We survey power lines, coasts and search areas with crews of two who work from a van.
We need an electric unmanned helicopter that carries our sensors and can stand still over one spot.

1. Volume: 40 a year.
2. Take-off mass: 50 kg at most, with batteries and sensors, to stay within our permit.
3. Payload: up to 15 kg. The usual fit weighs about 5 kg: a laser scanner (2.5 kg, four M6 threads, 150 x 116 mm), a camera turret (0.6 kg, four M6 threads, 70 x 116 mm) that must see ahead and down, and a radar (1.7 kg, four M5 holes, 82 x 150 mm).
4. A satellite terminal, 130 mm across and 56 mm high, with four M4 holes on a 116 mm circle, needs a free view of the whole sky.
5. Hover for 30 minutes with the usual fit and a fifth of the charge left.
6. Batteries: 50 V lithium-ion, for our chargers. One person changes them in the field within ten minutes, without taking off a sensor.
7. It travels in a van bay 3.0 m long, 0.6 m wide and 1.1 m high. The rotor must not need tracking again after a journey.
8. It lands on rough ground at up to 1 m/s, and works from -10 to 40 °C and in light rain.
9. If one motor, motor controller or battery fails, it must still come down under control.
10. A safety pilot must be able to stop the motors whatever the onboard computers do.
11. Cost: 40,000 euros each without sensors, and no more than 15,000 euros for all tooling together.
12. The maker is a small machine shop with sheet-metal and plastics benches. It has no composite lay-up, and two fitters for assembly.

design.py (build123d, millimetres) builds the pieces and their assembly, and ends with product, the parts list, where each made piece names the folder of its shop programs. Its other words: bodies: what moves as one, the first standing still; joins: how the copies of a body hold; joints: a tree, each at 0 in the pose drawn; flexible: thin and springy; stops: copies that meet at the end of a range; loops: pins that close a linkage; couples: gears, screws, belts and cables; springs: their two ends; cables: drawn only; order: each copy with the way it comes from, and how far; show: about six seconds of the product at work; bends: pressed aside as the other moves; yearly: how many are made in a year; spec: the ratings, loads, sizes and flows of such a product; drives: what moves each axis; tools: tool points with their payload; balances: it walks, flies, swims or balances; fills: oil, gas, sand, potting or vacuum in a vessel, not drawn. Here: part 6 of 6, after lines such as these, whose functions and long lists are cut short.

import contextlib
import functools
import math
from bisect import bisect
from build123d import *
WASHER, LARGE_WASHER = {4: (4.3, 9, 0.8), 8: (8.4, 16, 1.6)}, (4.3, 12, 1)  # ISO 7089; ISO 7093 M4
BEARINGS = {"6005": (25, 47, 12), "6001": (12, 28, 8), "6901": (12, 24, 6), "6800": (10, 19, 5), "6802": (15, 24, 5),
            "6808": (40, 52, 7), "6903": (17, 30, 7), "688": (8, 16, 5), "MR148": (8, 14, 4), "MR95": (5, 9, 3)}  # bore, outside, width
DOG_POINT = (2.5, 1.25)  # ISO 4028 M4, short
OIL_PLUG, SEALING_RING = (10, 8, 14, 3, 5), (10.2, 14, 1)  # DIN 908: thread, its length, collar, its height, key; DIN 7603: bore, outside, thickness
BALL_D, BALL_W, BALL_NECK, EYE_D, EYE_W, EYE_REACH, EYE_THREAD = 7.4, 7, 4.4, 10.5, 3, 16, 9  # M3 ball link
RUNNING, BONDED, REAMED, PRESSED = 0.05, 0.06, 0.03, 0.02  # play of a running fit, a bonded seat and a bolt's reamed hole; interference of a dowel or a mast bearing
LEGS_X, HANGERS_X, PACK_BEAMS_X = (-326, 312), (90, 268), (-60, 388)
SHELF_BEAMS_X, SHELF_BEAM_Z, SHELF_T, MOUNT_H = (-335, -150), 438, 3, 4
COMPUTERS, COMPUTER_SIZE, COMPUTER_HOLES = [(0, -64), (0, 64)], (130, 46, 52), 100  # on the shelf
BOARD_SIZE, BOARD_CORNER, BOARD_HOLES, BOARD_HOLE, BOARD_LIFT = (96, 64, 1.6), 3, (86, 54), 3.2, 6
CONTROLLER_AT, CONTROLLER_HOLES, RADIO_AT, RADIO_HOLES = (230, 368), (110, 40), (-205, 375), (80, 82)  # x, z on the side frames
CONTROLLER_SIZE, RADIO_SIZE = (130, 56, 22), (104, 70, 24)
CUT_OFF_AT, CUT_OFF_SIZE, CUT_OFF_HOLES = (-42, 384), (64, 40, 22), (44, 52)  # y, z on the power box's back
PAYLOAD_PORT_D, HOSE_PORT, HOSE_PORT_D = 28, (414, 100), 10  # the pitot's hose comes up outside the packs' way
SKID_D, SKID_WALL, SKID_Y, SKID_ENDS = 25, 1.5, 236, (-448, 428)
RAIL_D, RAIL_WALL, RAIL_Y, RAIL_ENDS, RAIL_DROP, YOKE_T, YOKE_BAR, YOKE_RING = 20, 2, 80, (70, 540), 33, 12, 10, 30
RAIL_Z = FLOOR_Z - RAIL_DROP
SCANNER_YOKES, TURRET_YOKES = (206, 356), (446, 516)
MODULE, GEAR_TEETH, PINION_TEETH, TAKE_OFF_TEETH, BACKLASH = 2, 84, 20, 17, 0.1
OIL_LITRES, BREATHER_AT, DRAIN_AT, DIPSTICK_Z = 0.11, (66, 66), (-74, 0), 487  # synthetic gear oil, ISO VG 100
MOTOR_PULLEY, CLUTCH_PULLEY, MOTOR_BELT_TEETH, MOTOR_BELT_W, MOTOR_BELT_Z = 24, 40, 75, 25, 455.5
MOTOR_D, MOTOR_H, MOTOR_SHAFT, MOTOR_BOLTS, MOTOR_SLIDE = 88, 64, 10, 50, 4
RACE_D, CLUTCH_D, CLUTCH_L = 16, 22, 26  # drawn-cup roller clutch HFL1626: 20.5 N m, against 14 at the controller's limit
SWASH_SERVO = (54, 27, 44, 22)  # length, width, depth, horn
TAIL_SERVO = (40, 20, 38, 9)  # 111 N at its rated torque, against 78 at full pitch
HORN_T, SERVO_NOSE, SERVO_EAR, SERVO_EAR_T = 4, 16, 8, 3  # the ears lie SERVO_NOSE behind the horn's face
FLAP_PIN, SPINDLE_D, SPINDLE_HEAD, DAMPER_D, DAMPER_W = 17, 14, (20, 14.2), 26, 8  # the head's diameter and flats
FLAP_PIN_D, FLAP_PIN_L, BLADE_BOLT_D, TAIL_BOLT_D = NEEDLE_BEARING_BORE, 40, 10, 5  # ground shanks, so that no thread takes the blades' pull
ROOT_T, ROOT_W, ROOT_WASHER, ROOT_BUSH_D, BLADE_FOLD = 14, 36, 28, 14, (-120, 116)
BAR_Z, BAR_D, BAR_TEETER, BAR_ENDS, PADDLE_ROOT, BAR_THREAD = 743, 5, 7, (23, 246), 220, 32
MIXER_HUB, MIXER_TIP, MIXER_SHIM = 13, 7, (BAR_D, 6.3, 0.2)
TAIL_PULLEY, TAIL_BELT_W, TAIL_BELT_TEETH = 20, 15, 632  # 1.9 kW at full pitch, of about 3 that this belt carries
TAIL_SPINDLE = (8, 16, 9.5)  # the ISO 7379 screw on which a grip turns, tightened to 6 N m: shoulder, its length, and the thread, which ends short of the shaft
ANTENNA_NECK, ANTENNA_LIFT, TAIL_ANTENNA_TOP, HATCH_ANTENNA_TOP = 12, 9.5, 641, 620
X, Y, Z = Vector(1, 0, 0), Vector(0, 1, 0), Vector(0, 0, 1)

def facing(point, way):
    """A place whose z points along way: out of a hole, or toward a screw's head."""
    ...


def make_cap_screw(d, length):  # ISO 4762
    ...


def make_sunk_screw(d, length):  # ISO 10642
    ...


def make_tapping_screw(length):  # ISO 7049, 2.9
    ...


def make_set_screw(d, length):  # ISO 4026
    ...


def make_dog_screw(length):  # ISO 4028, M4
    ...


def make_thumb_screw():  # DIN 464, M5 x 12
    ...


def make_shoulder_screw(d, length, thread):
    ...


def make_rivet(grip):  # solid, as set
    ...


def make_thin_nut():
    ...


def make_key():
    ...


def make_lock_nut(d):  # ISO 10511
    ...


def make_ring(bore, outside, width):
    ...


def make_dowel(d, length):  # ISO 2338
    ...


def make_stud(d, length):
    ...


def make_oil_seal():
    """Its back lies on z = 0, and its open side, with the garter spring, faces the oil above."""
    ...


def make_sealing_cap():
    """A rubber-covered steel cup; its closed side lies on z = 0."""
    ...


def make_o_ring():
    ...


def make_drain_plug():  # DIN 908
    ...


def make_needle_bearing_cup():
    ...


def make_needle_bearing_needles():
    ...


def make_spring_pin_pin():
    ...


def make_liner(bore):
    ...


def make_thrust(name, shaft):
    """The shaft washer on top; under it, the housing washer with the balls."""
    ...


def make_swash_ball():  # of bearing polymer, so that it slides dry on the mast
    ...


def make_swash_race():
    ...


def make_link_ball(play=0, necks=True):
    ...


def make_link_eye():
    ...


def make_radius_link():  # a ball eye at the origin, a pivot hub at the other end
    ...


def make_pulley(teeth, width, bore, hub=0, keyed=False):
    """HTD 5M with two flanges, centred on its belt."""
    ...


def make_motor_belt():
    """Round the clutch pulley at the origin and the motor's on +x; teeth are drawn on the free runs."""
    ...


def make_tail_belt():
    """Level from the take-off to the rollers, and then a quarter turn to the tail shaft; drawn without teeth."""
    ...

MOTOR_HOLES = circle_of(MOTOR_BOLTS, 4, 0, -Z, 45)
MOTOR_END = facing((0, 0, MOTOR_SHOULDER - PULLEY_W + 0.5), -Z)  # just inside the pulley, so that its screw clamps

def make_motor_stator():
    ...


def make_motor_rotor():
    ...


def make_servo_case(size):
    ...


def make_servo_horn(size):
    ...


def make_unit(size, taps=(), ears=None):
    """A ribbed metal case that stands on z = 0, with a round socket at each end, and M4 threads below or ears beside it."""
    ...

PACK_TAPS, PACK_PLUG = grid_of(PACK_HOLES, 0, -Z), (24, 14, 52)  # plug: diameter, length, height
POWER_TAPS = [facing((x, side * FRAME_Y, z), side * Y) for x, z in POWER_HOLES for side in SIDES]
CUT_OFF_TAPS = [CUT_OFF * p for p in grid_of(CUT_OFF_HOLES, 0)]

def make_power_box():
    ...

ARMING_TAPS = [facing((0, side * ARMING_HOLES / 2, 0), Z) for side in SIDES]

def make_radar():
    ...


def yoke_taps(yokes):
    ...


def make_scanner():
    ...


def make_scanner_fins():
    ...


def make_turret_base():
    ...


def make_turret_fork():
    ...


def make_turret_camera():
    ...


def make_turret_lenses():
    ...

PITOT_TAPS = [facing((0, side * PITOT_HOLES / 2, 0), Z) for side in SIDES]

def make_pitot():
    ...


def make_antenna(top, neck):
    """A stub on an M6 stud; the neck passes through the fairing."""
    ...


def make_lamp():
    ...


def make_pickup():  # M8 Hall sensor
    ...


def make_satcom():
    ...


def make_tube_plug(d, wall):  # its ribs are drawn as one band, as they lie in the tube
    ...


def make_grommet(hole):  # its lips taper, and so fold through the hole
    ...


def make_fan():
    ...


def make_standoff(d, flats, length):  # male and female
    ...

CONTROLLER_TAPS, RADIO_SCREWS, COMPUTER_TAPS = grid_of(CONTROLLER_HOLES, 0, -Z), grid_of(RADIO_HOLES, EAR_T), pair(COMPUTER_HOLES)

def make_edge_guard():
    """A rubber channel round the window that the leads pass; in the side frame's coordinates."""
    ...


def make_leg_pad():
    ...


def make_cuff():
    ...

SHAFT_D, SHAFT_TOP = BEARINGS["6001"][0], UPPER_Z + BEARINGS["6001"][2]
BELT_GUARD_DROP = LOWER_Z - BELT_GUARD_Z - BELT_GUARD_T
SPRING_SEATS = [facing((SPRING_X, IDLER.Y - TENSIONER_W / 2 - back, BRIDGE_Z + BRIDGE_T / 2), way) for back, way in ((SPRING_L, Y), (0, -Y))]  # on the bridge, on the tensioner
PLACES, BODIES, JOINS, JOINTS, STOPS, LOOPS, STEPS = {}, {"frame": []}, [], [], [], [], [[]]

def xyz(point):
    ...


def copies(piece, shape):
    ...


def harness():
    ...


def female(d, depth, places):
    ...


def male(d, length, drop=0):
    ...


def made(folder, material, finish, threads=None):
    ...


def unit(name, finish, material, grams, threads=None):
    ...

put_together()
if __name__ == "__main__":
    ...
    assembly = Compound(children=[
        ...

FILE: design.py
        *copies("Converter", make_unit(RADIO_SIZE, ears=RADIO_HOLES)),  # Converter
        *copies("Cut-off receiver", make_unit(CUT_OFF_SIZE, ears=CUT_OFF_HOLES)),  # Cut-off receiver
        *copies("Damper", make_ring(SPINDLE_D, DAMPER_D, DAMPER_W)),  # Damper
        *copies("Dog screw M4x6", make_dog_screw(6)),  # Dog screw M4x6
        *copies("Dog screw M4x16", make_dog_screw(16)),  # Dog screw M4x16
        *copies("Dowel 3x6", make_dowel(3, 6)),  # Dowel 3x6
        *copies("Dowel 3x10", make_dowel(3, 10)),  # Dowel 3x10
        *copies("Dowel 3x16", make_dowel(3, 16)),  # Dowel 3x16
        *copies("Dowel 3x20", make_dowel(3, 20)),  # Dowel 3x20
        *copies("Dowel 3x24", make_dowel(3, 24)),  # Dowel 3x24
        *copies("Dowel 3x45", make_dowel(3, 45)),  # Dowel 3x45
        *copies("Dowel 4x10", make_dowel(4, 10)),  # Dowel 4x10
        *copies("Dowel 5x16", make_dowel(5, 16)),  # Dowel 5x16
        *copies("Drain plug", make_drain_plug()),  # Drain plug
        *copies("Edge guard", make_edge_guard()),  # Edge guard
        *copies("Fan", make_fan()),  # Fan
        *copies("Flapping pin", make_dowel(FLAP_PIN_D, FLAP_PIN_L)),  # Flapping pin
        *copies("Flight computer", make_unit(COMPUTER_SIZE, COMPUTER_TAPS)),  # Flight computer
        *copies("Grommet", make_grommet(PAYLOAD_PORT_D)),  # Grommet
        *copies("Guard post", make_standoff(4, 7, BELT_GUARD_DROP)),  # Guard post
        *copies("Guide ball", make_link_ball(RUNNING, False)),  # Guide ball
        *copies("Hose grommet", make_grommet(HOSE_PORT_D)),  # Hose grommet
        *copies("Key", make_key()),  # Key
        *copies("Lamp", make_lamp()),  # Lamp
        *copies("Large washer M4", make_ring(*LARGE_WASHER)),  # Large washer M4
        *copies("Leg pad", make_leg_pad()),  # Leg pad
        *copies("Liner 4", make_liner(4)),  # Liner 4
        *copies("Liner 5", make_liner(5)),  # Liner 5
        *copies("Liner 10", make_liner(10)),  # Liner 10
        *copies("Link antenna", make_antenna(HATCH_ANTENNA_TOP, 0)),  # Link antenna
        *copies("Link ball", make_link_ball()),  # Link ball
        *copies("Link eye", make_link_eye()),  # Link eye
        *copies("Lock nut M3", make_lock_nut(3)),  # Lock nut M3
        *copies("Lock nut M4", make_lock_nut(4)),  # Lock nut M4
        *copies("Lock nut M5", make_lock_nut(5)),  # Lock nut M5
        *copies("Lock nut M8", make_lock_nut(8)),  # Lock nut M8
        *copies("Mission computer", make_unit(COMPUTER_SIZE, COMPUTER_TAPS)),  # Mission computer
        *copies("Mixer shim", make_ring(*MIXER_SHIM)),  # Mixer shim
        *copies("Motor belt", make_motor_belt()),  # Motor belt
        *copies("Motor controller", make_unit(CONTROLLER_SIZE, CONTROLLER_TAPS)),  # Motor controller
        *copies("Motor pulley", make_pulley(MOTOR_PULLEY, MOTOR_BELT_W, MOTOR_SHAFT, keyed=True)),  # Motor pulley
        *copies("Motor rotor", make_motor_rotor()),  # Motor rotor
        *copies("Motor stator", make_motor_stator()),  # Motor stator
        *copies("Navigation antenna", make_antenna(TAIL_ANTENNA_TOP, ANTENNA_LIFT)),  # Navigation antenna
        *copies("Needle cup", make_needle_bearing_cup()),  # Needle cup
        *copies("Needles", make_needle_bearing_needles()),  # Needles
        *copies("O-ring", make_o_ring()),  # O-ring
        *copies("Oil seal", make_oil_seal()),  # Oil seal
        *copies("Pitot", make_pitot()),  # Pitot
        *copies("Power box", make_power_box()),  # Power box
        *copies("Radar", make_radar()),  # Radar
        *copies("Radio", make_unit(RADIO_SIZE, ears=RADIO_HOLES)),  # Radio
        *copies("Radius link", make_radius_link()),  # Radius link
        *copies("Radius link ball", make_link_ball()),  # Radius link ball
        *copies("Rail plug", make_tube_plug(RAIL_D, RAIL_WALL)),  # Rail plug
        *copies("Rivet 4x14", make_rivet(ROOT_T)),  # Rivet 4x14
        *copies("Roller clutch", make_ring(RACE_D, CLUTCH_D, CLUTCH_L)),  # Roller clutch
        *copies("Rubber mount", make_ring(6, 16, MOUNT_H)),  # Rubber mount
        *copies("Satellite antenna", make_satcom()),  # Satellite antenna
        *copies("Scanner", make_scanner()),  # Scanner
        *copies("Scanner heat sink", make_scanner_fins()),  # Scanner heat sink
        *copies("Screw M3x6", make_cap_screw(3, 6)),  # Screw M3x6
        *copies("Screw M3x8", make_cap_screw(3, 8)),  # Screw M3x8
        *copies("Screw M3x10", make_cap_screw(3, 10)),  # Screw M3x10
        *copies("Screw M3x12", make_cap_screw(3, 12)),  # Screw M3x12
        *copies("Screw M3x14", make_cap_screw(3, 14)),  # Screw M3x14
        *copies("Screw M3x16", make_cap_screw(3, 16)),  # Screw M3x16
        *copies("Screw M3x18", make_cap_screw(3, 18)),  # Screw M3x18
        *copies("Screw M3x35", make_cap_screw(3, 35)),  # Screw M3x35
        *copies("Screw M4x8", make_cap_screw(4, 8)),  # Screw M4x8
        *copies("Screw M4x10", make_cap_screw(4, 10)),  # Screw M4x10
        *copies("Screw M4x12", make_cap_screw(4, 12)),  # Screw M4x12
        *copies("Screw M4x14", make_cap_screw(4, 14)),  # Screw M4x14
        *copies("Screw M4x16", make_cap_screw(4, 16)),  # Screw M4x16
        *copies("Screw M4x18", make_cap_screw(4, 18)),  # Screw M4x18
        *copies("Screw M5x8", make_cap_screw(5, 8)),  # Screw M5x8
        *copies("Screw M5x10", make_cap_screw(5, 10)),  # Screw M5x10
        *copies("Screw M5x12", make_cap_screw(5, 12)),  # Screw M5x12
        *copies("Screw M5x14", make_cap_screw(5, 14)),  # Screw M5x14
        *copies("Screw M5x16", make_cap_screw(5, 16)),  # Screw M5x16
        *copies("Screw M5x18", make_cap_screw(5, 18)),  # Screw M5x18
        *copies("Screw M5x40", make_cap_screw(5, 40)),  # Screw M5x40
        *copies("Screw M6x10", make_cap_screw(6, 10)),  # Screw M6x10
        *copies("Screw M6x12", make_cap_screw(6, 12)),  # Screw M6x12
        *copies("Screw M6x16", make_cap_screw(6, 16)),  # Screw M6x16
        *copies("Screw M6x20", make_cap_screw(6, 20)),  # Screw M6x20
        *copies("Screw M6x30", make_cap_screw(6, 30)),  # Screw M6x30
        *copies("Screw M6x40", make_cap_screw(6, 40)),  # Screw M6x40
        *copies("Screw M8x20", make_cap_screw(8, 20)),  # Screw M8x20
        *copies("Sealing cap", make_sealing_cap()),  # Sealing cap
        *copies("Sealing ring", make_ring(*SEALING_RING)),  # Sealing ring
        *copies("Set screw M3x3", make_set_screw(3, 3)),  # Set screw M3x3
        *copies("Set screw M5x5", make_set_screw(5, 5)),  # Set screw M5x5
        *copies("Shim", make_ring(8, 10, 0.5)),  # Shim
        *copies("Shoulder screw 5x21.5", make_shoulder_screw(5, 21.5, 7)),  # Shoulder screw 5x21.5
        *copies("Shoulder screw 6x10", make_shoulder_screw(6, 10, 9.5)),  # Shoulder screw 6x10
        *copies("Shoulder screw 8x16", make_shoulder_screw(*TAIL_SPINDLE)),  # Shoulder screw 8x16
        *copies("Shoulder screw 10x20", make_shoulder_screw(10, 20, 13)),  # Shoulder screw 10x20
        *copies("Shoulder screw 10x33.5", make_shoulder_screw(10, 33.5, 13)),  # Shoulder screw 10x33.5
        *copies("Skid cuff", make_cuff()),  # Skid cuff
        *copies("Speed pickup", make_pickup()),  # Speed pickup
        *copies("Spring pin 2x10", make_spring_pin_pin()),  # Spring pin 2x10
        *copies("Standoff", make_standoff(3, 5.5, BOARD_LIFT)),  # Standoff
        *copies("Steel ball", make_link_ball(RUNNING)),  # Steel ball
        *copies("Stud M3x16", make_stud(3, 16)),  # Stud M3x16
        *copies("Sunk screw M4x8", make_sunk_screw(4, 8)),  # Sunk screw M4x8
        *copies("Swash ball", make_swash_ball()),  # Swash ball
        *copies("Swash race", make_swash_race()),  # Swash race
        *copies("Swash servo", make_servo_case(SWASH_SERVO)),  # Swash servo
        *copies("Swash servo horn", make_servo_horn(SWASH_SERVO)),  # Swash servo horn
        *copies("Tail belt", make_tail_belt()),  # Tail belt
        *copies("Tail pulley", make_pulley(TAIL_PULLEY, TAIL_BELT_W, BEARINGS["688"][0], 20)),  # Tail pulley
        *copies("Tail servo", make_servo_case(TAIL_SERVO)),  # Tail servo
        *copies("Tail servo horn", make_servo_horn(TAIL_SERVO)),  # Tail servo horn
        *copies("Take-off pulley", make_pulley(TAIL_PULLEY, TAIL_BELT_W, SHAFT_D, 22)),  # Take-off pulley
        *copies("Tapping screw 2.9x6.5", make_tapping_screw(6.5)),  # Tapping screw 2.9x6.5
        *copies("Tapping screw 2.9x9.5", make_tapping_screw(9.5)),  # Tapping screw 2.9x9.5
        *copies("Tapping screw 2.9x13", make_tapping_screw(13)),  # Tapping screw 2.9x13
        *copies("Thin nut M5", make_thin_nut()),  # Thin nut M5
        *copies("Thrust 51101 housing washer", make_thrust("51101", False)),  # Thrust 51101 housing washer
        *copies("Thrust 51101 shaft washer", make_thrust("51101", True)),  # Thrust 51101 shaft washer
        *copies("Thrust 51105 housing washer", make_thrust("51105", False)),  # Thrust 51105 housing washer
        *copies("Thrust 51105 shaft washer", make_thrust("51105", True)),  # Thrust 51105 shaft washer
        *copies("Thrust F8-16M housing washer", make_thrust("F8-16M", False)),  # Thrust F8-16M housing washer
        *copies("Thrust F8-16M shaft washer", make_thrust("F8-16M", True)),  # Thrust F8-16M shaft washer
        *copies("Thumb screw M5x12", make_thumb_screw()),  # Thumb screw M5x12
        *copies("Tube plug", make_tube_plug(SKID_D, SKID_WALL)),  # Tube plug
        *copies("Turret base", make_turret_base()),  # Turret base
        *copies("Turret camera", make_turret_camera()),  # Turret camera
        *copies("Turret fork", make_turret_fork()),  # Turret fork
        *copies("Turret lenses", make_turret_lenses()),  # Turret lenses
        *copies("Washer M4", make_ring(*WASHER[4])),  # Washer M4
        *copies("Washer M8", make_ring(*WASHER[8])),  # Washer M8
    ])

product = {
    "name": "Electric unmanned helicopter",
    "yearly": 40,
    "balances": True,
    "pieces": {
        "Left nose shell": made("left_nose_shell", "ASA", "#c9ccd0 paint"),
        "Left centre shell": made("left_centre_shell", "ASA", "#c9ccd0 paint"),
        "Left boom shell": made("left_boom_shell", "ASA", "#c9ccd0 paint"),
        "Left nose strip": made("left_nose_strip", "ASA", "dark grey plastic"),
        "Left chin strip": made("left_chin_strip", "ASA", "dark grey plastic"),
        "Left rear strip": made("left_rear_strip", "ASA", "dark grey plastic"),
        "Left rear lug": made("left_rear_lug", "ASA", "dark grey plastic"),
        "Left front lug": made("left_front_lug", "ASA", "dark grey plastic"),
        "Right nose shell": made("right_nose_shell", "ASA", "#c9ccd0 paint"),
        "Right centre shell": made("right_centre_shell", "ASA", "#c9ccd0 paint"),
        "Right boom shell": made("right_boom_shell", "ASA", "#c9ccd0 paint"),
        "Right nose strip": made("right_nose_strip", "ASA", "dark grey plastic"),
        "Right chin strip": made("right_chin_strip", "ASA", "dark grey plastic"),
        "Right rear strip": made("right_rear_strip", "ASA", "dark grey plastic"),
        "Right rear lug": made("right_rear_lug", "ASA", "dark grey plastic"),
        "Right front lug": made("right_front_lug", "ASA", "dark grey plastic"),
        "Hatch": made("hatch", "ASA", "#c9ccd0 paint"),
        "Spine strip": made("spine_strip", "ASA", "dark grey plastic"),
        "Cleat": made("cleat", "ASA", "dark grey plastic"),
        "Former 1": made("former_1", "ASA", "dark grey plastic"),
        "Former 2": made("former_2", "ASA", "dark grey plastic"),
        "Former 3": made("former_3", "ASA", "dark grey plastic"),
        "Floor": made("floor", "aluminium 5052-H32", "black anodised"),
        "Side frame": made("side_frame", "aluminium 5052-H32", "black anodised"),
        "Upright": made("upright", "aluminium 6061-T6", "black anodised"),
        "Cross beam": made("cross_beam", "aluminium 6061-T6", "black anodised"),
        "Shelf": made("shelf", "aluminium 5052-H32", "black anodised"),
        "Tray": made("tray", "aluminium 5052-H32", "black anodised"),
        "Tray dock": made("tray_dock", "aluminium 6061-T6", "black anodised"),
        "Servo board": made("servo_board", "FR4", "green plastic"),
        "Bulkhead": made("bulkhead", "aluminium 6061-T6", "black anodised"),
        "Leg bow": made("leg_bow", "aluminium 6061-T6", "#aeb4ba paint"),
        "Leg clamp": made("leg_clamp", "aluminium 6061-T6", "black anodised"),
        "Skid sleeve": made("skid_sleeve", "aluminium 6061-T6", "#aeb4ba paint"),
        "Skid": made("skid", "aluminium 6061-T6", "#aeb4ba paint"),
        "Rail": made("rail", "aluminium 6061-T6", "black anodised"),
        "Yoke": made("yoke", "aluminium 6061-T6", "black anodised"),
        "Lower deck": made("lower_deck", "aluminium 6061-T6", "black anodised"),
        "Upper deck": made("upper_deck", "aluminium 6061-T6", "black anodised"),
        "Post": made("post", "aluminium 6061-T6", "aluminium"),
        "Tower": made("tower", "aluminium 6061-T6", "black anodised"),
        "Mast": made("mast", "alloy steel 42CrMo4", "chrome"),
        "Gear hub": made("gear_hub", "aluminium 7075-T6", "aluminium"),
        "Gear ring": made("gear_ring", "alloy steel 42CrMo4", "bright steel"),
        "Gear case": made("gear_case", "aluminium 6061-T6", "black anodised"),
        "Pinion": made("pinion", "case-hardening steel 16MnCr5", "ground steel"),
        "Take-off pinion": made("take_off_pinion", "case-hardening steel 16MnCr5", "ground steel"),
        "Clutch spacer": made("clutch_spacer", "phosphor bronze", "bronze"),
        "Shaft washer": made("shaft_washer", "phosphor bronze", "bronze"),
        "Belt guard": made("belt_guard", "aluminium 5052-H32", "black anodised"),
        "Tube foot": made("tube_foot", "aluminium 6061-T6", "black anodised"),
        "Servo mount": made("servo_mount", "aluminium 6061-T6", "black anodised"),
        "Swash guide": made("swash_guide", "acetal (POM)", "black plastic"),
        "Inner swash ring": made("inner_swash_ring", "aluminium 7075-T6", "black anodised"),
        "Outer swash ring": made("outer_swash_ring", "aluminium 7075-T6", "black anodised"),
        "Pivot bush": made("pivot_bush", "stainless steel 304", "stainless steel"),
        "Washout base": made("washout_base", "aluminium 7075-T6", "aluminium"),
        "Washout arm": made("washout_arm", "aluminium 7075-T6", "aluminium"),
        "Gimbal ring": made("gimbal_ring", "aluminium 7075-T6", "black anodised"),
        "Seesaw": made("seesaw", "aluminium 7075-T6", "black anodised"),
        "Stabiliser bar": made("stabiliser_bar", "stainless steel 304", "stainless steel", male(5, BAR_THREAD, BAR_ENDS[0] - BAR_ENDS[1])),
        "Mixer": made("mixer", "aluminium 7075-T6", "black anodised"),
        "Hub": made("hub", "aluminium 7075-T6", "black anodised"),
        "Hub plate": made("hub_plate", "aluminium 5052-H32", "black anodised"),
        "Drive pin": made("drive_pin", "alloy steel 42CrMo4", "bright steel"),
        "Spindle": made("spindle", "alloy steel 42CrMo4", "blackened steel"),
        "Damper washer": made("damper_washer", "acetal (POM)", "black plastic"),
        "Thrust seat": made("thrust_seat", "alloy steel 42CrMo4", "bright steel"),
        "Thrust cap": made("thrust_cap", "alloy steel 42CrMo4", "bright steel"),
        "Blade grip": made("blade_grip", "aluminium 7075-T6", "black anodised"),
        "Pitch arm": made("pitch_arm", "aluminium 7075-T6", "black anodised"),
        "Blade": made("blade", "phenolic laminate", "black paint"),
        "Blade afterbody": made("blade_afterbody", "cedar", "black paint"),
        "Tail blade": made("tail_blade", "phenolic laminate", "white paint"),
        "Tail afterbody": made("tail_afterbody", "cedar", "white paint"),
        "Tail bush": made("tail_bush", "aluminium 7075-T6", "black anodised"),
        "Paddle": made("paddle", "phenolic laminate", "white paint", female(5, BAR_ENDS[1] - PADDLE_ROOT, [facing((0, 0, 0), -X)])),
        "Paddle afterbody": made("paddle_afterbody", "cedar", "white paint"),
        "Root washer": made("root_washer", "phenolic laminate", "#7a5636 plastic"),
        "Root doubler": made("root_doubler", "aluminium 7075-T6", "black anodised"),
        "Root bush": made("root_bush", "stainless steel 304", "stainless steel"),
        "Dome tube": made("dome_tube", "stainless steel 304", "stainless steel"),
        "Dome stem": made("dome_stem", "aluminium 6061-T6", "aluminium"),
        "Dome collar": made("dome_collar", "aluminium 6061-T6", "black anodised"),
        "Dome bowl": made("dome_bowl", "ASA", "#b9c0c4 paint"),
        "Dome lid": made("dome_lid", "ASA", "#b9c0c4 paint"),
        "Lid frame": made("lid_frame", "ASA", "dark grey plastic"),
        "Dome plate": made("dome_plate", "aluminium 5052-H32", "aluminium"),
        "Boom tube": made("boom_tube", "aluminium 6061-T6", "black anodised"),
        "Boom root": made("boom_root", "aluminium 6061-T6", "black anodised"),
        "Boom strut": made("boom_strut", "aluminium 5052-H32", "black anodised"),
        "Strut collar": made("strut_collar", "aluminium 6061-T6", "black anodised"),
        "Antenna holder": made("antenna_holder", "aluminium 6061-T6", "black anodised"),

        "Servo hanger": made("servo_hanger", "aluminium 6061-T6", "black anodised"),
        "Push rod": made("push_rod", "aluminium 6061-T6", "black anodised"),
        "Push rod end": made("push_rod_end", "aluminium 6061-T6", "aluminium"),
        "Belt bridge": made("belt_bridge", "aluminium 6061-T6", "black anodised"),
        "Tensioner": made("tensioner", "aluminium 6061-T6", "black anodised"),
        "Tensioner spring": made("tensioner_spring", "stainless steel 304", "stainless steel"),
        "Tail case": made("tail_case", "aluminium 6061-T6", "black anodised"),
        "Tail guard": made("tail_guard", "aluminium 7075-T6", "black anodised"),
        "Tail shaft": made("tail_shaft", "alloy steel 42CrMo4", "chrome"),
        "Tail hub": made("tail_hub", "aluminium 7075-T6", "aluminium"),
        "Tail grip": made("tail_grip", "aluminium 7075-T6", "black anodised"),
        "Tail slider": made("tail_slider", "aluminium 7075-T6", "black anodised"),
        "Tail link": made("tail_link", "acetal (POM)", "black plastic"),
        "Slider ring": made("slider_ring", "aluminium 7075-T6", "black anodised"),
        "Bell crank": made("bell_crank", "aluminium 7075-T6", "black anodised"),
        "Servo rod": made("servo_rod", "stainless steel 304", "stainless steel"),
        "Mixer rod": made("mixer_rod", "stainless steel 304", "stainless steel"),
        "Pitch rod": made("pitch_rod", "stainless steel 304", "stainless steel"),
        "Paddle rod": made("paddle_rod", "stainless steel 304", "stainless steel"),
        "Anchor nut": unit("flanged anchor nut M4, for bonding to panels", "stainless steel", "stainless steel 304", 1, female(4, 4.1, [Pos(0, 0, 1.1)])),
        "Arming box": unit("arming plug and stop switch in a case, 12 V 2 A", "black plastic", "PC", 110, female(4, 9, ARMING_TAPS)),
        "Battery pack": unit("lithium-ion battery pack 14S, 50 V 2.5 kWh, with protection board and thermistors", "dark grey plastic", "PC-ABS V0", 10800, female(4, 7, PACK_TAPS)),
        "Bearing 688 inner": {"bought": "BEARING 688"},
        "Bearing 688 outer": {"bought": "BEARING 688"},
        "Bearing 6001 inner": {"bought": "BEARING 6001"},
        "Bearing 6001 outer": {"bought": "BEARING 6001"},
        "Bearing 6005 inner": {"bought": "BEARING 6005"},
        "Bearing 6005 outer": {"bought": "BEARING 6005"},
        "Bearing 6800 inner": {"bought": "BEARING 6800"},
        "Bearing 6800 outer": {"bought": "BEARING 6800"},
        "Bearing 6802 inner": {"bought": "BEARING 6802"},
        "Bearing 6802 outer": {"bought": "BEARING 6802"},
        "Bearing 6808 inner": unit("thin-section ball bearing 6808-2RS, 40 x 52 x 7", "ground steel", "bearing steel 100Cr6", 12),
        "Bearing 6808 outer": unit("thin-section ball bearing 6808-2RS, 40 x 52 x 7", "ground steel", "bearing steel 100Cr6", 21),
        "Bearing 6901 inner": {"bought": "BEARING 6901"},
        "Bearing 6901 outer": {"bought": "BEARING 6901"},
        "Bearing 6903 inner": {"bought": "BEARING 6903"},
        "Bearing 6903 outer": {"bought": "BEARING 6903"},
        "Bearing MR95 inner": unit("ball bearing MR95-ZZ, 5 x 9 x 3", "ground steel", "bearing steel 100Cr6", 0.2),
        "Bearing MR95 outer": unit("ball bearing MR95-ZZ, 5 x 9 x 3", "ground steel", "bearing steel 100Cr6", 0.4),
        "Bearing MR148 inner": unit("ball bearing MR148-ZZ, 8 x 14 x 4", "ground steel", "bearing steel 100Cr6", 0.8),
        "Bearing MR148 outer": unit("ball bearing MR148-ZZ, 8 x 14 x 4", "ground steel", "bearing steel 100Cr6", 1.3),
        "Belt idler": unit("toothed idler pulley HTD 5M, 20 teeth, for a 15 belt, on two sealed ball bearings, bore 6", "aluminium", "aluminium 6061-T6", 30),
        "Belt idler hub": unit("toothed idler pulley HTD 5M, 20 teeth, for a 15 belt, on two sealed ball bearings, bore 6", "bright steel", "bearing steel 100Cr6", 11),
        "Belt roller": unit("plain belt idler 30 x 18, on two sealed ball bearings, bore 6", "aluminium", "aluminium 6061-T6", 24),
        "Belt roller hub": unit("plain belt idler 30 x 18, on two sealed ball bearings, bore 6", "bright steel", "bearing steel 100Cr6", 14),
        "Breather": unit("breather plug M10x1 with splash guard and dipstick", "aluminium", "aluminium 6061-T6", 7, male(*OIL_PLUG[:2])),
        "Button screw M4x6": {"bought": "ISO7380 M4x6"},
        "Button screw M4x8": {"bought": "ISO7380 M4x8", "finish": "stainless steel"},
        "Button screw M4x10": {"bought": "ISO7380 M4x10", "finish": "stainless steel"},
        "Button screw M5x12": {"bought": "ISO7380 M5x12"},
        "Cable holder": unit("self-adhesive cable tie base 19 x 19, with its tie", "black plastic", "PA6", 2),
        "Circlip": unit("bore circlip DIN 472 47 x 1.75, groove 49.5 x 1.85", "blackened spring steel", "spring steel", 6.5),
        "Clinch nut M4": {"bought": "CLINCH M4"},
        "Clinch nut M5": {"bought": "CLINCH M5"},
        "Clutch pulley": unit("timing pulley HTD 5M, 40 teeth, 25 wide, bore 22", "aluminium", "aluminium 6061-T6", 200),
        "Collar": unit("DIN705 set collar 5 x 10 x 6", "stainless steel", "stainless steel 304", 3, female(3, 2.5, [facing((0, 5, 3), Y)])),
        "Converter": unit("dc converter 50 V to 12 V 16 A (fused outlets for each load) and 8.4 V 25 A, with backup battery", "black anodised", "aluminium 6061-T6", 330),
        "Cut-off receiver": unit("flight termination receiver 868 MHz, with its own antenna and battery, a trip input and a relay for 12 V 2 A", "black plastic", "PC V0", 70),
        "Damper": unit("rubber bush 14 x 26 x 8, 80 Shore A", "black rubber", "rubber NBR", 4),
        "Dog screw M4x6": unit("set screw with dog point ISO 4028 M4x6", "blackened steel", "alloy steel 42CrMo4", 0.4, male(4, 6 - DOG_POINT[1])),
        "Dog screw M4x16": unit("set screw with dog point ISO 4028 M4x16", "blackened steel", "alloy steel 42CrMo4", 1.1, male(4, 16 - DOG_POINT[1])),
        "Dowel 3x6": {"bought": "ISO2338 3x6"},
        "Dowel 3x10": {"bought": "ISO2338 3x10"},
        "Dowel 3x16": {"bought": "ISO2338 3x16"},
        "Dowel 3x20": {"bought": "ISO2338 3x20"},
        "Dowel 3x24": {"bought": "ISO2338 3x24"},
        "Dowel 3x45": {"bought": "ISO2338 3x45"},
        "Dowel 4x10": {"bought": "ISO2338 4x10"},
        "Dowel 5x16": {"bought": "ISO2338 5x16"},
        "Drain plug": unit("screw plug DIN908 M10x1, steel, hexagon socket 5, with magnet", "zinc steel", "mild steel S235", 7.3, male(*OIL_PLUG[:2])),
        "Edge guard": unit("rubber edge strip for 2 mm sheet, 460 long", "black rubber", "rubber EPDM", 5),
        "Fan": unit("fan 40 x 40 x 28, 12 V 6 W, 11 l/s, ball bearings, IP55", "black plastic", "PBT-GF30 V0", 45),
        "Flapping pin": unit("hardened and ground pin 10 h6 x 40, 60 HRC", "ground steel", "bearing steel 100Cr6", 25),
        "Flight computer": unit("flight computer with inertial, air-data and satellite navigation, 12 V 8 W", "black anodised", "aluminium 6061-T6", 340, female(4, 9, COMPUTER_TAPS)),
        "Grommet": unit("rubber grommet for a 28 hole in 1.5 mm sheet", "black rubber", "rubber EPDM", 2),
        "Guard post": unit("hexagon standoff M4 x 40, male and female", "aluminium", "aluminium 6061-T6", 4, male(4, 6) + female(4, 8, [Pos(0, 0, BELT_GUARD_DROP)])),
        "Guide ball": unit("drilled steel ball 7.4, bore 3", "ground steel", "bearing steel 100Cr6", 1.1),
        "Hose grommet": unit("rubber grommet for a 10 hole in 1.5 mm sheet", "black rubber", "rubber EPDM", 0.6),
        "Key": unit("parallel key DIN6885 A 3 x 3 x 20", "bright steel", "steel C45", 1.4),
        "Lamp": unit("LED position lamp, 8.4 V 1 W", "clear", "PC", 9),
        "Large washer M4": unit("large washer ISO 7093 M4, 4.3 x 12 x 1", "stainless steel", "stainless steel 304", 0.8),
        "Leg pad": unit("rubber pad 18 x 10 x 2.5, 50 Shore A", "black rubber", "rubber EPDM", 0.5),
        "Liner 4": unit("wrapped composite bush 4 x 5.5 x 4", "tin-plated steel", "mild steel strip with sintered bronze and PTFE lining", 0.3),
        "Liner 5": unit("wrapped composite bush 5 x 7 x 5", "tin-plated steel", "mild steel strip with sintered bronze and PTFE lining", 0.7),
        "Liner 10": unit("wrapped composite bush 10 x 12 x 8", "tin-plated steel", "mild steel strip with sintered bronze and PTFE lining", 2),
        "Link antenna": unit("data link stub antenna, M6 stud", "black plastic", "PC", 25, male(6, 6)),
        "Link ball": unit("ball link M3, steel ball, 1.5 kN", "ground steel", "bearing steel 100Cr6", 1.2),
        "Link eye": unit("ball link M3, steel ball, 1.5 kN", "black anodised", "aluminium 7075-T6", 1, female(3, EYE_THREAD, [facing((EYE_REACH, 0, 0), X)])),
        "Lock nut M3": {"bought": "ISO10511 M3"},
        "Lock nut M4": {"bought": "ISO10511 M4"},
        "Lock nut M5": {"bought": "ISO7040 M5"},
        "Lock nut M8": {"bought": "ISO7040 M8"},
        "Mission computer": unit("mission computer with video encoder, 12 V 20 W", "black anodised", "aluminium 6061-T6", 380, female(4, 9, COMPUTER_TAPS)),
        "Mixer shim": unit("shim ring 5 x 6.3 x 0.2", "bright steel", "spring steel", 0.02),
        "Motor belt": unit("timing belt HTD 5M, 25 wide, 375 long, 75 teeth", "black rubber", "rubber", 32) | {"flexible": True},
        "Motor controller": unit("brushless motor controller with governor, 60 V 160 A", "black anodised", "aluminium 6061-T6", 320, female(4, 9, CONTROLLER_TAPS)),
        "Motor pulley": unit("timing pulley HTD 5M, 24 teeth, 25 wide, bore 10 with keyway", "aluminium", "aluminium 6061-T6", 72),
        "Motor rotor": unit("brushless outrunner motor 88 x 64, 50 V, 4.5 kW, 180 rpm/V, with Hall sensors", "black anodised", "steel C45", 500, female(4, 10, [MOTOR_END])),
        "Motor stator": unit("brushless outrunner motor 88 x 64, 50 V, 4.5 kW, 180 rpm/V, with Hall sensors", "copper", "electrical steel M270-35A", 850, female(5, 9, MOTOR_HOLES)),
        "Navigation antenna": unit("satellite navigation helix antenna, M6 stud", "black plastic", "PC", 25, male(6, 6)),
        "Needle cup": unit("drawn cup needle bearing HK1012, 10 x 14 x 12", "bright steel", "case-hardened sheet steel", 2.64),
        "Needles": unit("drawn cup needle bearing HK1012, 10 x 14 x 12", "bright steel", "bearing steel 100Cr6 needles in a steel cage", 2.16),
        "O-ring": {"bought": "ORING 10x1.5", "material": "rubber FKM"},
        "Oil seal": unit("rotary shaft seal 20 x 30 x 5, type A, FKM", "black rubber", "rubber FKM", 5),
        "Pitot": unit("pitot-static tube with its block", "#3a3d40 paint", "aluminium 6061-T6", 40, female(4, 9, PITOT_TAPS)),
        "Power box": unit("power distribution box 60 V, two separate channels, each with a 150 A fuse, a pre-charged contactor, and a 15 A fuse and ideal diode to the auxiliary outlet; with a 12 V coil supply, a monitor of each pack's voltage, current and temperature, and cable glands", "black plastic", "PC V0", 680, female(4, 9, POWER_TAPS + CUT_OFF_TAPS)),
        "Radar": unit("radar sensor unit, 12 V 25 W", "black paint", "aluminium 6061-T6", 1700),
        "Radio": unit("data link radio, 12 V 15 W", "black anodised", "aluminium 6061-T6", 240),
        "Radius link": unit("washout radius link with ball, 37.5 long", "light grey plastic", "PA6-GF30", 2),
        "Radius link ball": unit("washout radius link with ball, 37.5 long", "ground steel", "bearing steel 100Cr6", 1.2),
        "Rail plug": unit("ribbed tube plug 20 x 2", "black plastic", "LDPE", 2),
        "Rivet 4x14": {"bought": "RIVET 4x14", "material": "aluminium 5052-H32", "finish": "black paint"},
        "Roller clutch": unit("drawn-cup roller clutch HFL1626, 16 x 22 x 26, 20.5 N m", "ground steel", "bearing steel 100Cr6", 24),
        "Rubber mount": unit("rubber washer 6 x 16 x 4", "black rubber", "silicone", 1),
        "Satellite antenna": unit("satellite terminal antenna, 12 V 12 W", "white plastic", "PC", 380),
        "Scanner": unit("laser scanner unit, 12 V 45 W", "black paint", "aluminium 6061-T6", 2400, female(6, 12, yoke_taps(SCANNER_YOKES))),
        "Scanner heat sink": unit("laser scanner unit, 12 V 45 W", "#55585e paint", "aluminium 6061-T6", 50),
        "Screw M3x6": {"bought": "ISO4762 M3x6"},
        "Screw M3x8": {"bought": "ISO4762 M3x8"},
        "Screw M3x10": {"bought": "ISO4762 M3x10"},
        "Screw M3x12": {"bought": "ISO4762 M3x12"},
        "Screw M3x14": {"bought": "ISO4762 M3x14"},
        "Screw M3x16": {"bought": "ISO4762 M3x16"},
        "Screw M3x18": {"bought": "ISO4762 M3x18"},
        "Screw M3x35": {"bought": "ISO4762 M3x35"},
        "Screw M4x8": {"bought": "ISO4762 M4x8"},
        "Screw M4x10": {"bought": "ISO4762 M4x10"},
        "Screw M4x12": {"bought": "ISO4762 M4x12"},
        "Screw M4x14": {"bought": "ISO4762 M4x14"},
        "Screw M4x16": {"bought": "ISO4762 M4x16"},
        "Screw M4x18": {"bought": "ISO4762 M4x18"},
        "Screw M5x8": {"bought": "ISO4762 M5x8"},
        "Screw M5x10": {"bought": "ISO4762 M5x10"},
        "Screw M5x12": {"bought": "ISO4762 M5x12"},
        "Screw M5x14": {"bought": "ISO4762 M5x14"},
        "Screw M5x16": {"bought": "ISO4762 M5x16"},
        "Screw M5x18": {"bought": "ISO4762 M5x18"},
        "Screw M5x40": {"bought": "ISO4762 M5x40"},
        "Screw M6x10": {"bought": "ISO4762 M6x10"},
        "Screw M6x12": {"bought": "ISO4762 M6x12"},
        "Screw M6x16": {"bought": "ISO4762 M6x16"},
        "Screw M6x20": {"bought": "ISO4762 M6x20"},
        "Screw M6x30": {"bought": "ISO4762 M6x30"},
        "Screw M6x40": {"bought": "ISO4762 M6x40"},
        "Screw M8x20": {"bought": "ISO4762 M8x20"},
        "Sealing cap": unit("gearbox sealing cap VK 22 x 4, FKM on a steel cup", "black rubber", "rubber FKM", 3),
        "Sealing ring": unit("flat sealing ring DIN 7603 10 x 14 x 1, aluminium, for M10", "aluminium", "aluminium 1050-H14", 0.2),
        "Set screw M3x3": {"bought": "ISO4026 M3x3"},
        "Set screw M5x5": {"bought": "ISO4026 M5x5"},
        "Shim": unit("shim ring 8 x 10 x 0.5", "bright steel", "spring steel", 0.1),
        "Shoulder screw 5x21.5": unit("ground shoulder screw 5 x 21.5, M4, 12.9", "blackened steel", "alloy steel 42CrMo4", 6, male(4, 7, 21.5)),
        "Shoulder screw 6x10": unit("ground shoulder screw 6 x 10, M5, 12.9", "blackened steel", "alloy steel 42CrMo4", 6, male(5, 9.5, 10)),
        "Shoulder screw 8x16": unit("ground shoulder screw 8 x 16, M6, ISO 7379, 12.9, thread cut to 9.5", "blackened steel", "alloy steel 42CrMo4", 13, male(6, 9.5, 16)),
        "Shoulder screw 10x20": unit("ground shoulder screw 10 x 20, M8, ISO 7379, 12.9", "blackened steel", "alloy steel 42CrMo4", 26, male(8, 13, 20)),
        "Shoulder screw 10x33.5": unit("ground shoulder screw 10 x 33.5, M8, 12.9", "blackened steel", "alloy steel 42CrMo4", 35, male(8, 13, 33.5)),
        "Skid cuff": unit("rubber skid sleeve for 25 tube, 32 x 26", "black rubber", "rubber EPDM", 10),
        "Speed pickup": unit("Hall speed sensor M8, 5 V", "stainless steel", "stainless steel 304", 9, male(8, 10)),
        "Spring pin 2x10": unit("slotted spring pin ISO 8752 2 x 10, heavy duty, 2.82 kN", "oiled spring steel", "spring steel", 0.15),
        "Standoff": unit("hexagon standoff M3 x 6, male and female", "brass", "brass C360", 1.3, male(3, 5) + female(3, 5, [Pos(0, 0, BOARD_LIFT)])),
        "Steel ball": unit("steel link ball 7.4, bore 3", "ground steel", "bearing steel 100Cr6", 1.2),
        "Stud M3x16": {"bought": "ROD M3x16"},
        "Sunk screw M4x8": {"bought": "ISO10642 M4x8"},
        "Swash ball": unit("self-lubricating polymer spherical plain bearing, ISO 12240-1 series E, 20 x 35 x 16", "#d8c870 plastic", "PA6 with solid lubricant", 5),
        "Swash race": unit("self-lubricating polymer spherical plain bearing, ISO 12240-1 series E, 20 x 35 x 16", "black plastic", "PA6-GF30", 6),
        "Swash servo": unit("brushless servo actuator 54 x 27, 8.4 V 5 A, 8 N m, steel gears, magnetic encoder", "black anodised", "aluminium 6061-T6", 175),
        "Swash servo horn": unit("brushless servo actuator 54 x 27, 8.4 V 5 A, 8 N m, steel gears, magnetic encoder", "aluminium", "aluminium 7075-T6", 6, female(3, HORN_T, [Pos(SWASH_SERVO[3], 0, 0)])),
        "Tail belt": unit("high-power timing belt HTD 5M, 15 wide, 3160 long, 632 teeth", "black rubber", "rubber", 161) | {"flexible": True},
        "Tail pulley": unit("timing pulley HTD 5M, 20 teeth, 15 wide, bore 8, hub cross-bored for a 3 mm pin", "aluminium", "aluminium 6061-T6", 40),
        "Tail servo": unit("brushless servo 40 x 20, 8.4 V, 2 N m, steel gears, magnetic encoder", "black anodised", "aluminium 6061-T6", 72),
        "Tail servo horn": unit("brushless servo 40 x 20, 8.4 V, 2 N m, steel gears, magnetic encoder", "aluminium", "aluminium 7075-T6", 6, female(3, HORN_T, [Pos(TAIL_SERVO[3], 0, 0)])),
        "Take-off pulley": unit("timing pulley HTD 5M, 20 teeth, 15 wide, bore 12, hub cross-bored for a 3 mm pin", "aluminium", "aluminium 6061-T6", 37),
        "Tapping screw 2.9x6.5": {"bought": "TAPPING 2.9x6.5"},
        "Tapping screw 2.9x9.5": {"bought": "TAPPING 2.9x9.5"},
        "Tapping screw 2.9x13": {"bought": "TAPPING 2.9x13"},
        "Thin nut M5": {"bought": "ISO4035 M5"},
        "Thrust 51101 housing washer": unit("axial ball bearing 12 x 26 x 9 (size 51101)", "ground steel", "bearing steel 100Cr6", 14),
        "Thrust 51101 shaft washer": unit("axial ball bearing 12 x 26 x 9 (size 51101)", "ground steel", "bearing steel 100Cr6", 8),
        "Thrust 51105 housing washer": unit("axial ball bearing 25 x 42 x 11 (size 51105)", "ground steel", "bearing steel 100Cr6", 36),
        "Thrust 51105 shaft washer": unit("axial ball bearing 25 x 42 x 11 (size 51105)", "ground steel", "bearing steel 100Cr6", 20),
        "Thrust F8-16M housing washer": unit("axial ball bearing 8 x 16 x 5 (size F8-16M)", "ground steel", "bearing steel 100Cr6", 2.5),
        "Thrust F8-16M shaft washer": unit("axial ball bearing 8 x 16 x 5 (size F8-16M)", "ground steel", "bearing steel 100Cr6", 1.5),
        "Thumb screw M5x12": unit("DIN464 knurled thumb screw M5x12, with locking patch", "stainless steel", "stainless steel 304", 16, male(5, 12)),
        "Tube plug": unit("ribbed tube plug 25 x 1.5", "#aeb4ba plastic", "LDPE", 3),
        "Turret base": unit("pan and tilt camera gimbal with brushless servo motors, day and thermal, 12 V 10 W", "black paint", "aluminium 6061-T6", 330, female(6, 7, yoke_taps(TURRET_YOKES))),
        "Turret camera": unit("pan and tilt camera gimbal with brushless servo motors, day and thermal, 12 V 10 W", "#aeb4ba paint", "aluminium 6061-T6", 190),
        "Turret fork": unit("pan and tilt camera gimbal with brushless servo motors, day and thermal, 12 V 10 W", "#aeb4ba paint", "aluminium 6061-T6", 110),
        "Turret lenses": unit("pan and tilt camera gimbal with brushless servo motors, day and thermal, 12 V 10 W", "#14161c plastic", "glass", 10),
        "Washer M4": {"bought": "ISO7089 M4", "finish": "stainless steel"},
        "Washer M8": {"bought": "ISO7089 M8"},
    },
    "bodies": BODIES,
    "joins": JOINS,
    "joints": JOINTS,  # the flight computer limits collective and cyclic together, before a ball joint binds
    "stops": STOPS,
    "loops": LOOPS,
    "couples": [
        *[{"follows": f"{side} pinion", "drive": "rotor", "ratio": GEAR_TEETH / PINION_TEETH, "between": [f"Pinion-{k}", "Gear ring-1"]} for k, side in enumerate(("right", "left"), 1)],
        *[{"follows": f"{side} motor", "drive": f"{side} pinion", "between": [f"Motor pulley-{k}", f"Clutch pulley-{k}"], "belt": f"Motor belt-{k}"} for k, side in enumerate(("right", "left"), 1)],
        {"follows": "take-off", "drive": "rotor", "ratio": GEAR_TEETH / TAKE_OFF_TEETH, "between": ["Take-off pinion-1", "Gear ring-1"]},
        {"follows": "tail rotor", "drive": "take-off", "ratio": 1, "between": ["Tail pulley-1", "Take-off pulley-1"], "belt": "Tail belt-1"},
        {"follows": "idler", "drive": "take-off", "between": ["Belt idler-1", "Take-off pulley-1"], "belt": "Tail belt-1"},
        *[{"follows": f"{side} roller", "drive": "take-off", "between": [f"Belt roller-{k}", "Take-off pulley-1"], "belt": "Tail belt-1", "crossed": True} for k, side in enumerate(("right", "left"), 1)],
    ],
    "springs": [{"copy": "Tensioner spring-1", "from": ["frame", xyz(SPRING_SEATS[0].position)], "to": ["tensioner", xyz(SPRING_SEATS[1].position)]}],
    "bends": [["Tail belt-1", "Belt idler-1"]],
    "fills": [{"in": "Gear case-1", "of": "synthetic gear oil", "litres": OIL_LITRES}],
    "drives": [
        *[{"joint": "rotor", "by": [f"Motor stator-{k}", f"Motor rotor-{k}"], "rated": 40, "peak": 50, "speed": 6000} for k in (1, 2)],
        *[{"joint": f"servo {k}", "by": [f"Swash servo-{k}", f"Swash servo horn-{k}"], "rated": 4, "peak": 8, "speed": 400} for k in (1, 2, 3)],
        {"joint": "tail servo", "by": ["Tail servo-1", "Tail servo horn-1"], "rated": 1, "peak": 2, "speed": 750},
        {"joint": "pan", "by": ["Turret base-1", "Turret fork-1"], "rated": 0.15, "peak": 0.3, "speed": 60},
        {"joint": "tilt", "by": ["Turret fork-1", "Turret camera-1"], "rated": 0.15, "peak": 0.3, "speed": 60},
    ],
    "tools": [{"on": "Rail-1", "at": [sum(HANGERS_X) / 2, 0, RAIL_Z], "payload_kg": 15}],
    # Supply: two 14S packs, 50 V, 110 A in hover and 240 A at the peak, plug into the power box; each feeds a 150 A fuse, a contactor and one 160 A motor controller.
    # Each also feeds the converter, by its own 15 A fuse and ideal diode: no current passes from pack to pack, and either one alone keeps the avionics live.
    # Motors: three phase leads of 10 mm2 (145 A at the peak) and a Hall lead each from their controller, which takes its throttle pulse from the servo board.
    # 8.4 V, 25 A, from the converter: the servo board, and from its plugs, each behind its own fuse, the three swash servos (6.3 A), the tail servo (3.15 A) and the lamps (0.5 A).
    # 12 V, 16 A, from the converter, each load on a fused outlet and a lead of its own: both computers, the radio, the satellite antenna, four fans, radar, scanner and turret (whose drivers and encoders are inside it).
    # 5 V, from the servo board, behind a diode and a capacitor that bridge a blowing fuse: its controller and the speed pickup.
    # 12 V, from the power box: the contactors' coils, through the arming box and the cut-off receiver's relay in series. Either cuts both motors and leaves the servos live.
    # The relay closes only on the safety pilot's own transmitter, and opens on it from outside the rotor, whatever the computers and the servo board do; the flight computer can trip it (tip-over, overspeed, broken tail belt), but not hold it.
    # Signals: flight computer to servo board, the power box's pack monitor, navigation antennas, pitot, cut-off receiver and radio; mission computer to payloads and satellite antenna. The rotor has no brake.
    "cables": harness(),  # the leads of one socket are drawn up to it without their plug
    "order": STEPS[0],
    "show": [
        {"move": {"servo 1": 25, "servo 2": 25, "servo 3": 25, "tail servo": 24, "teeter": 7, "fore flap": 2, "aft flap": 2, "pan": 60, "tilt": 40}, "seconds": 1},
        {"move": {"servo 1": -20, "servo 2": 10, "servo 3": 10, "tail servo": -24, "tilt": 75, "rotor": 180}, "seconds": 1.5},
        {"move": {"servo 1": 0, "servo 2": 0, "servo 3": 0, "tail servo": 0, "pan": -45, "tilt": 10, "rotor": 1080}, "seconds": 3.5, "steady": True},
    ],
    "spec": {"grams": 50000, "volts": 50, "watts": 5000, "loads": [{"joint": "rotor", "newton_metres": 75}]},
}
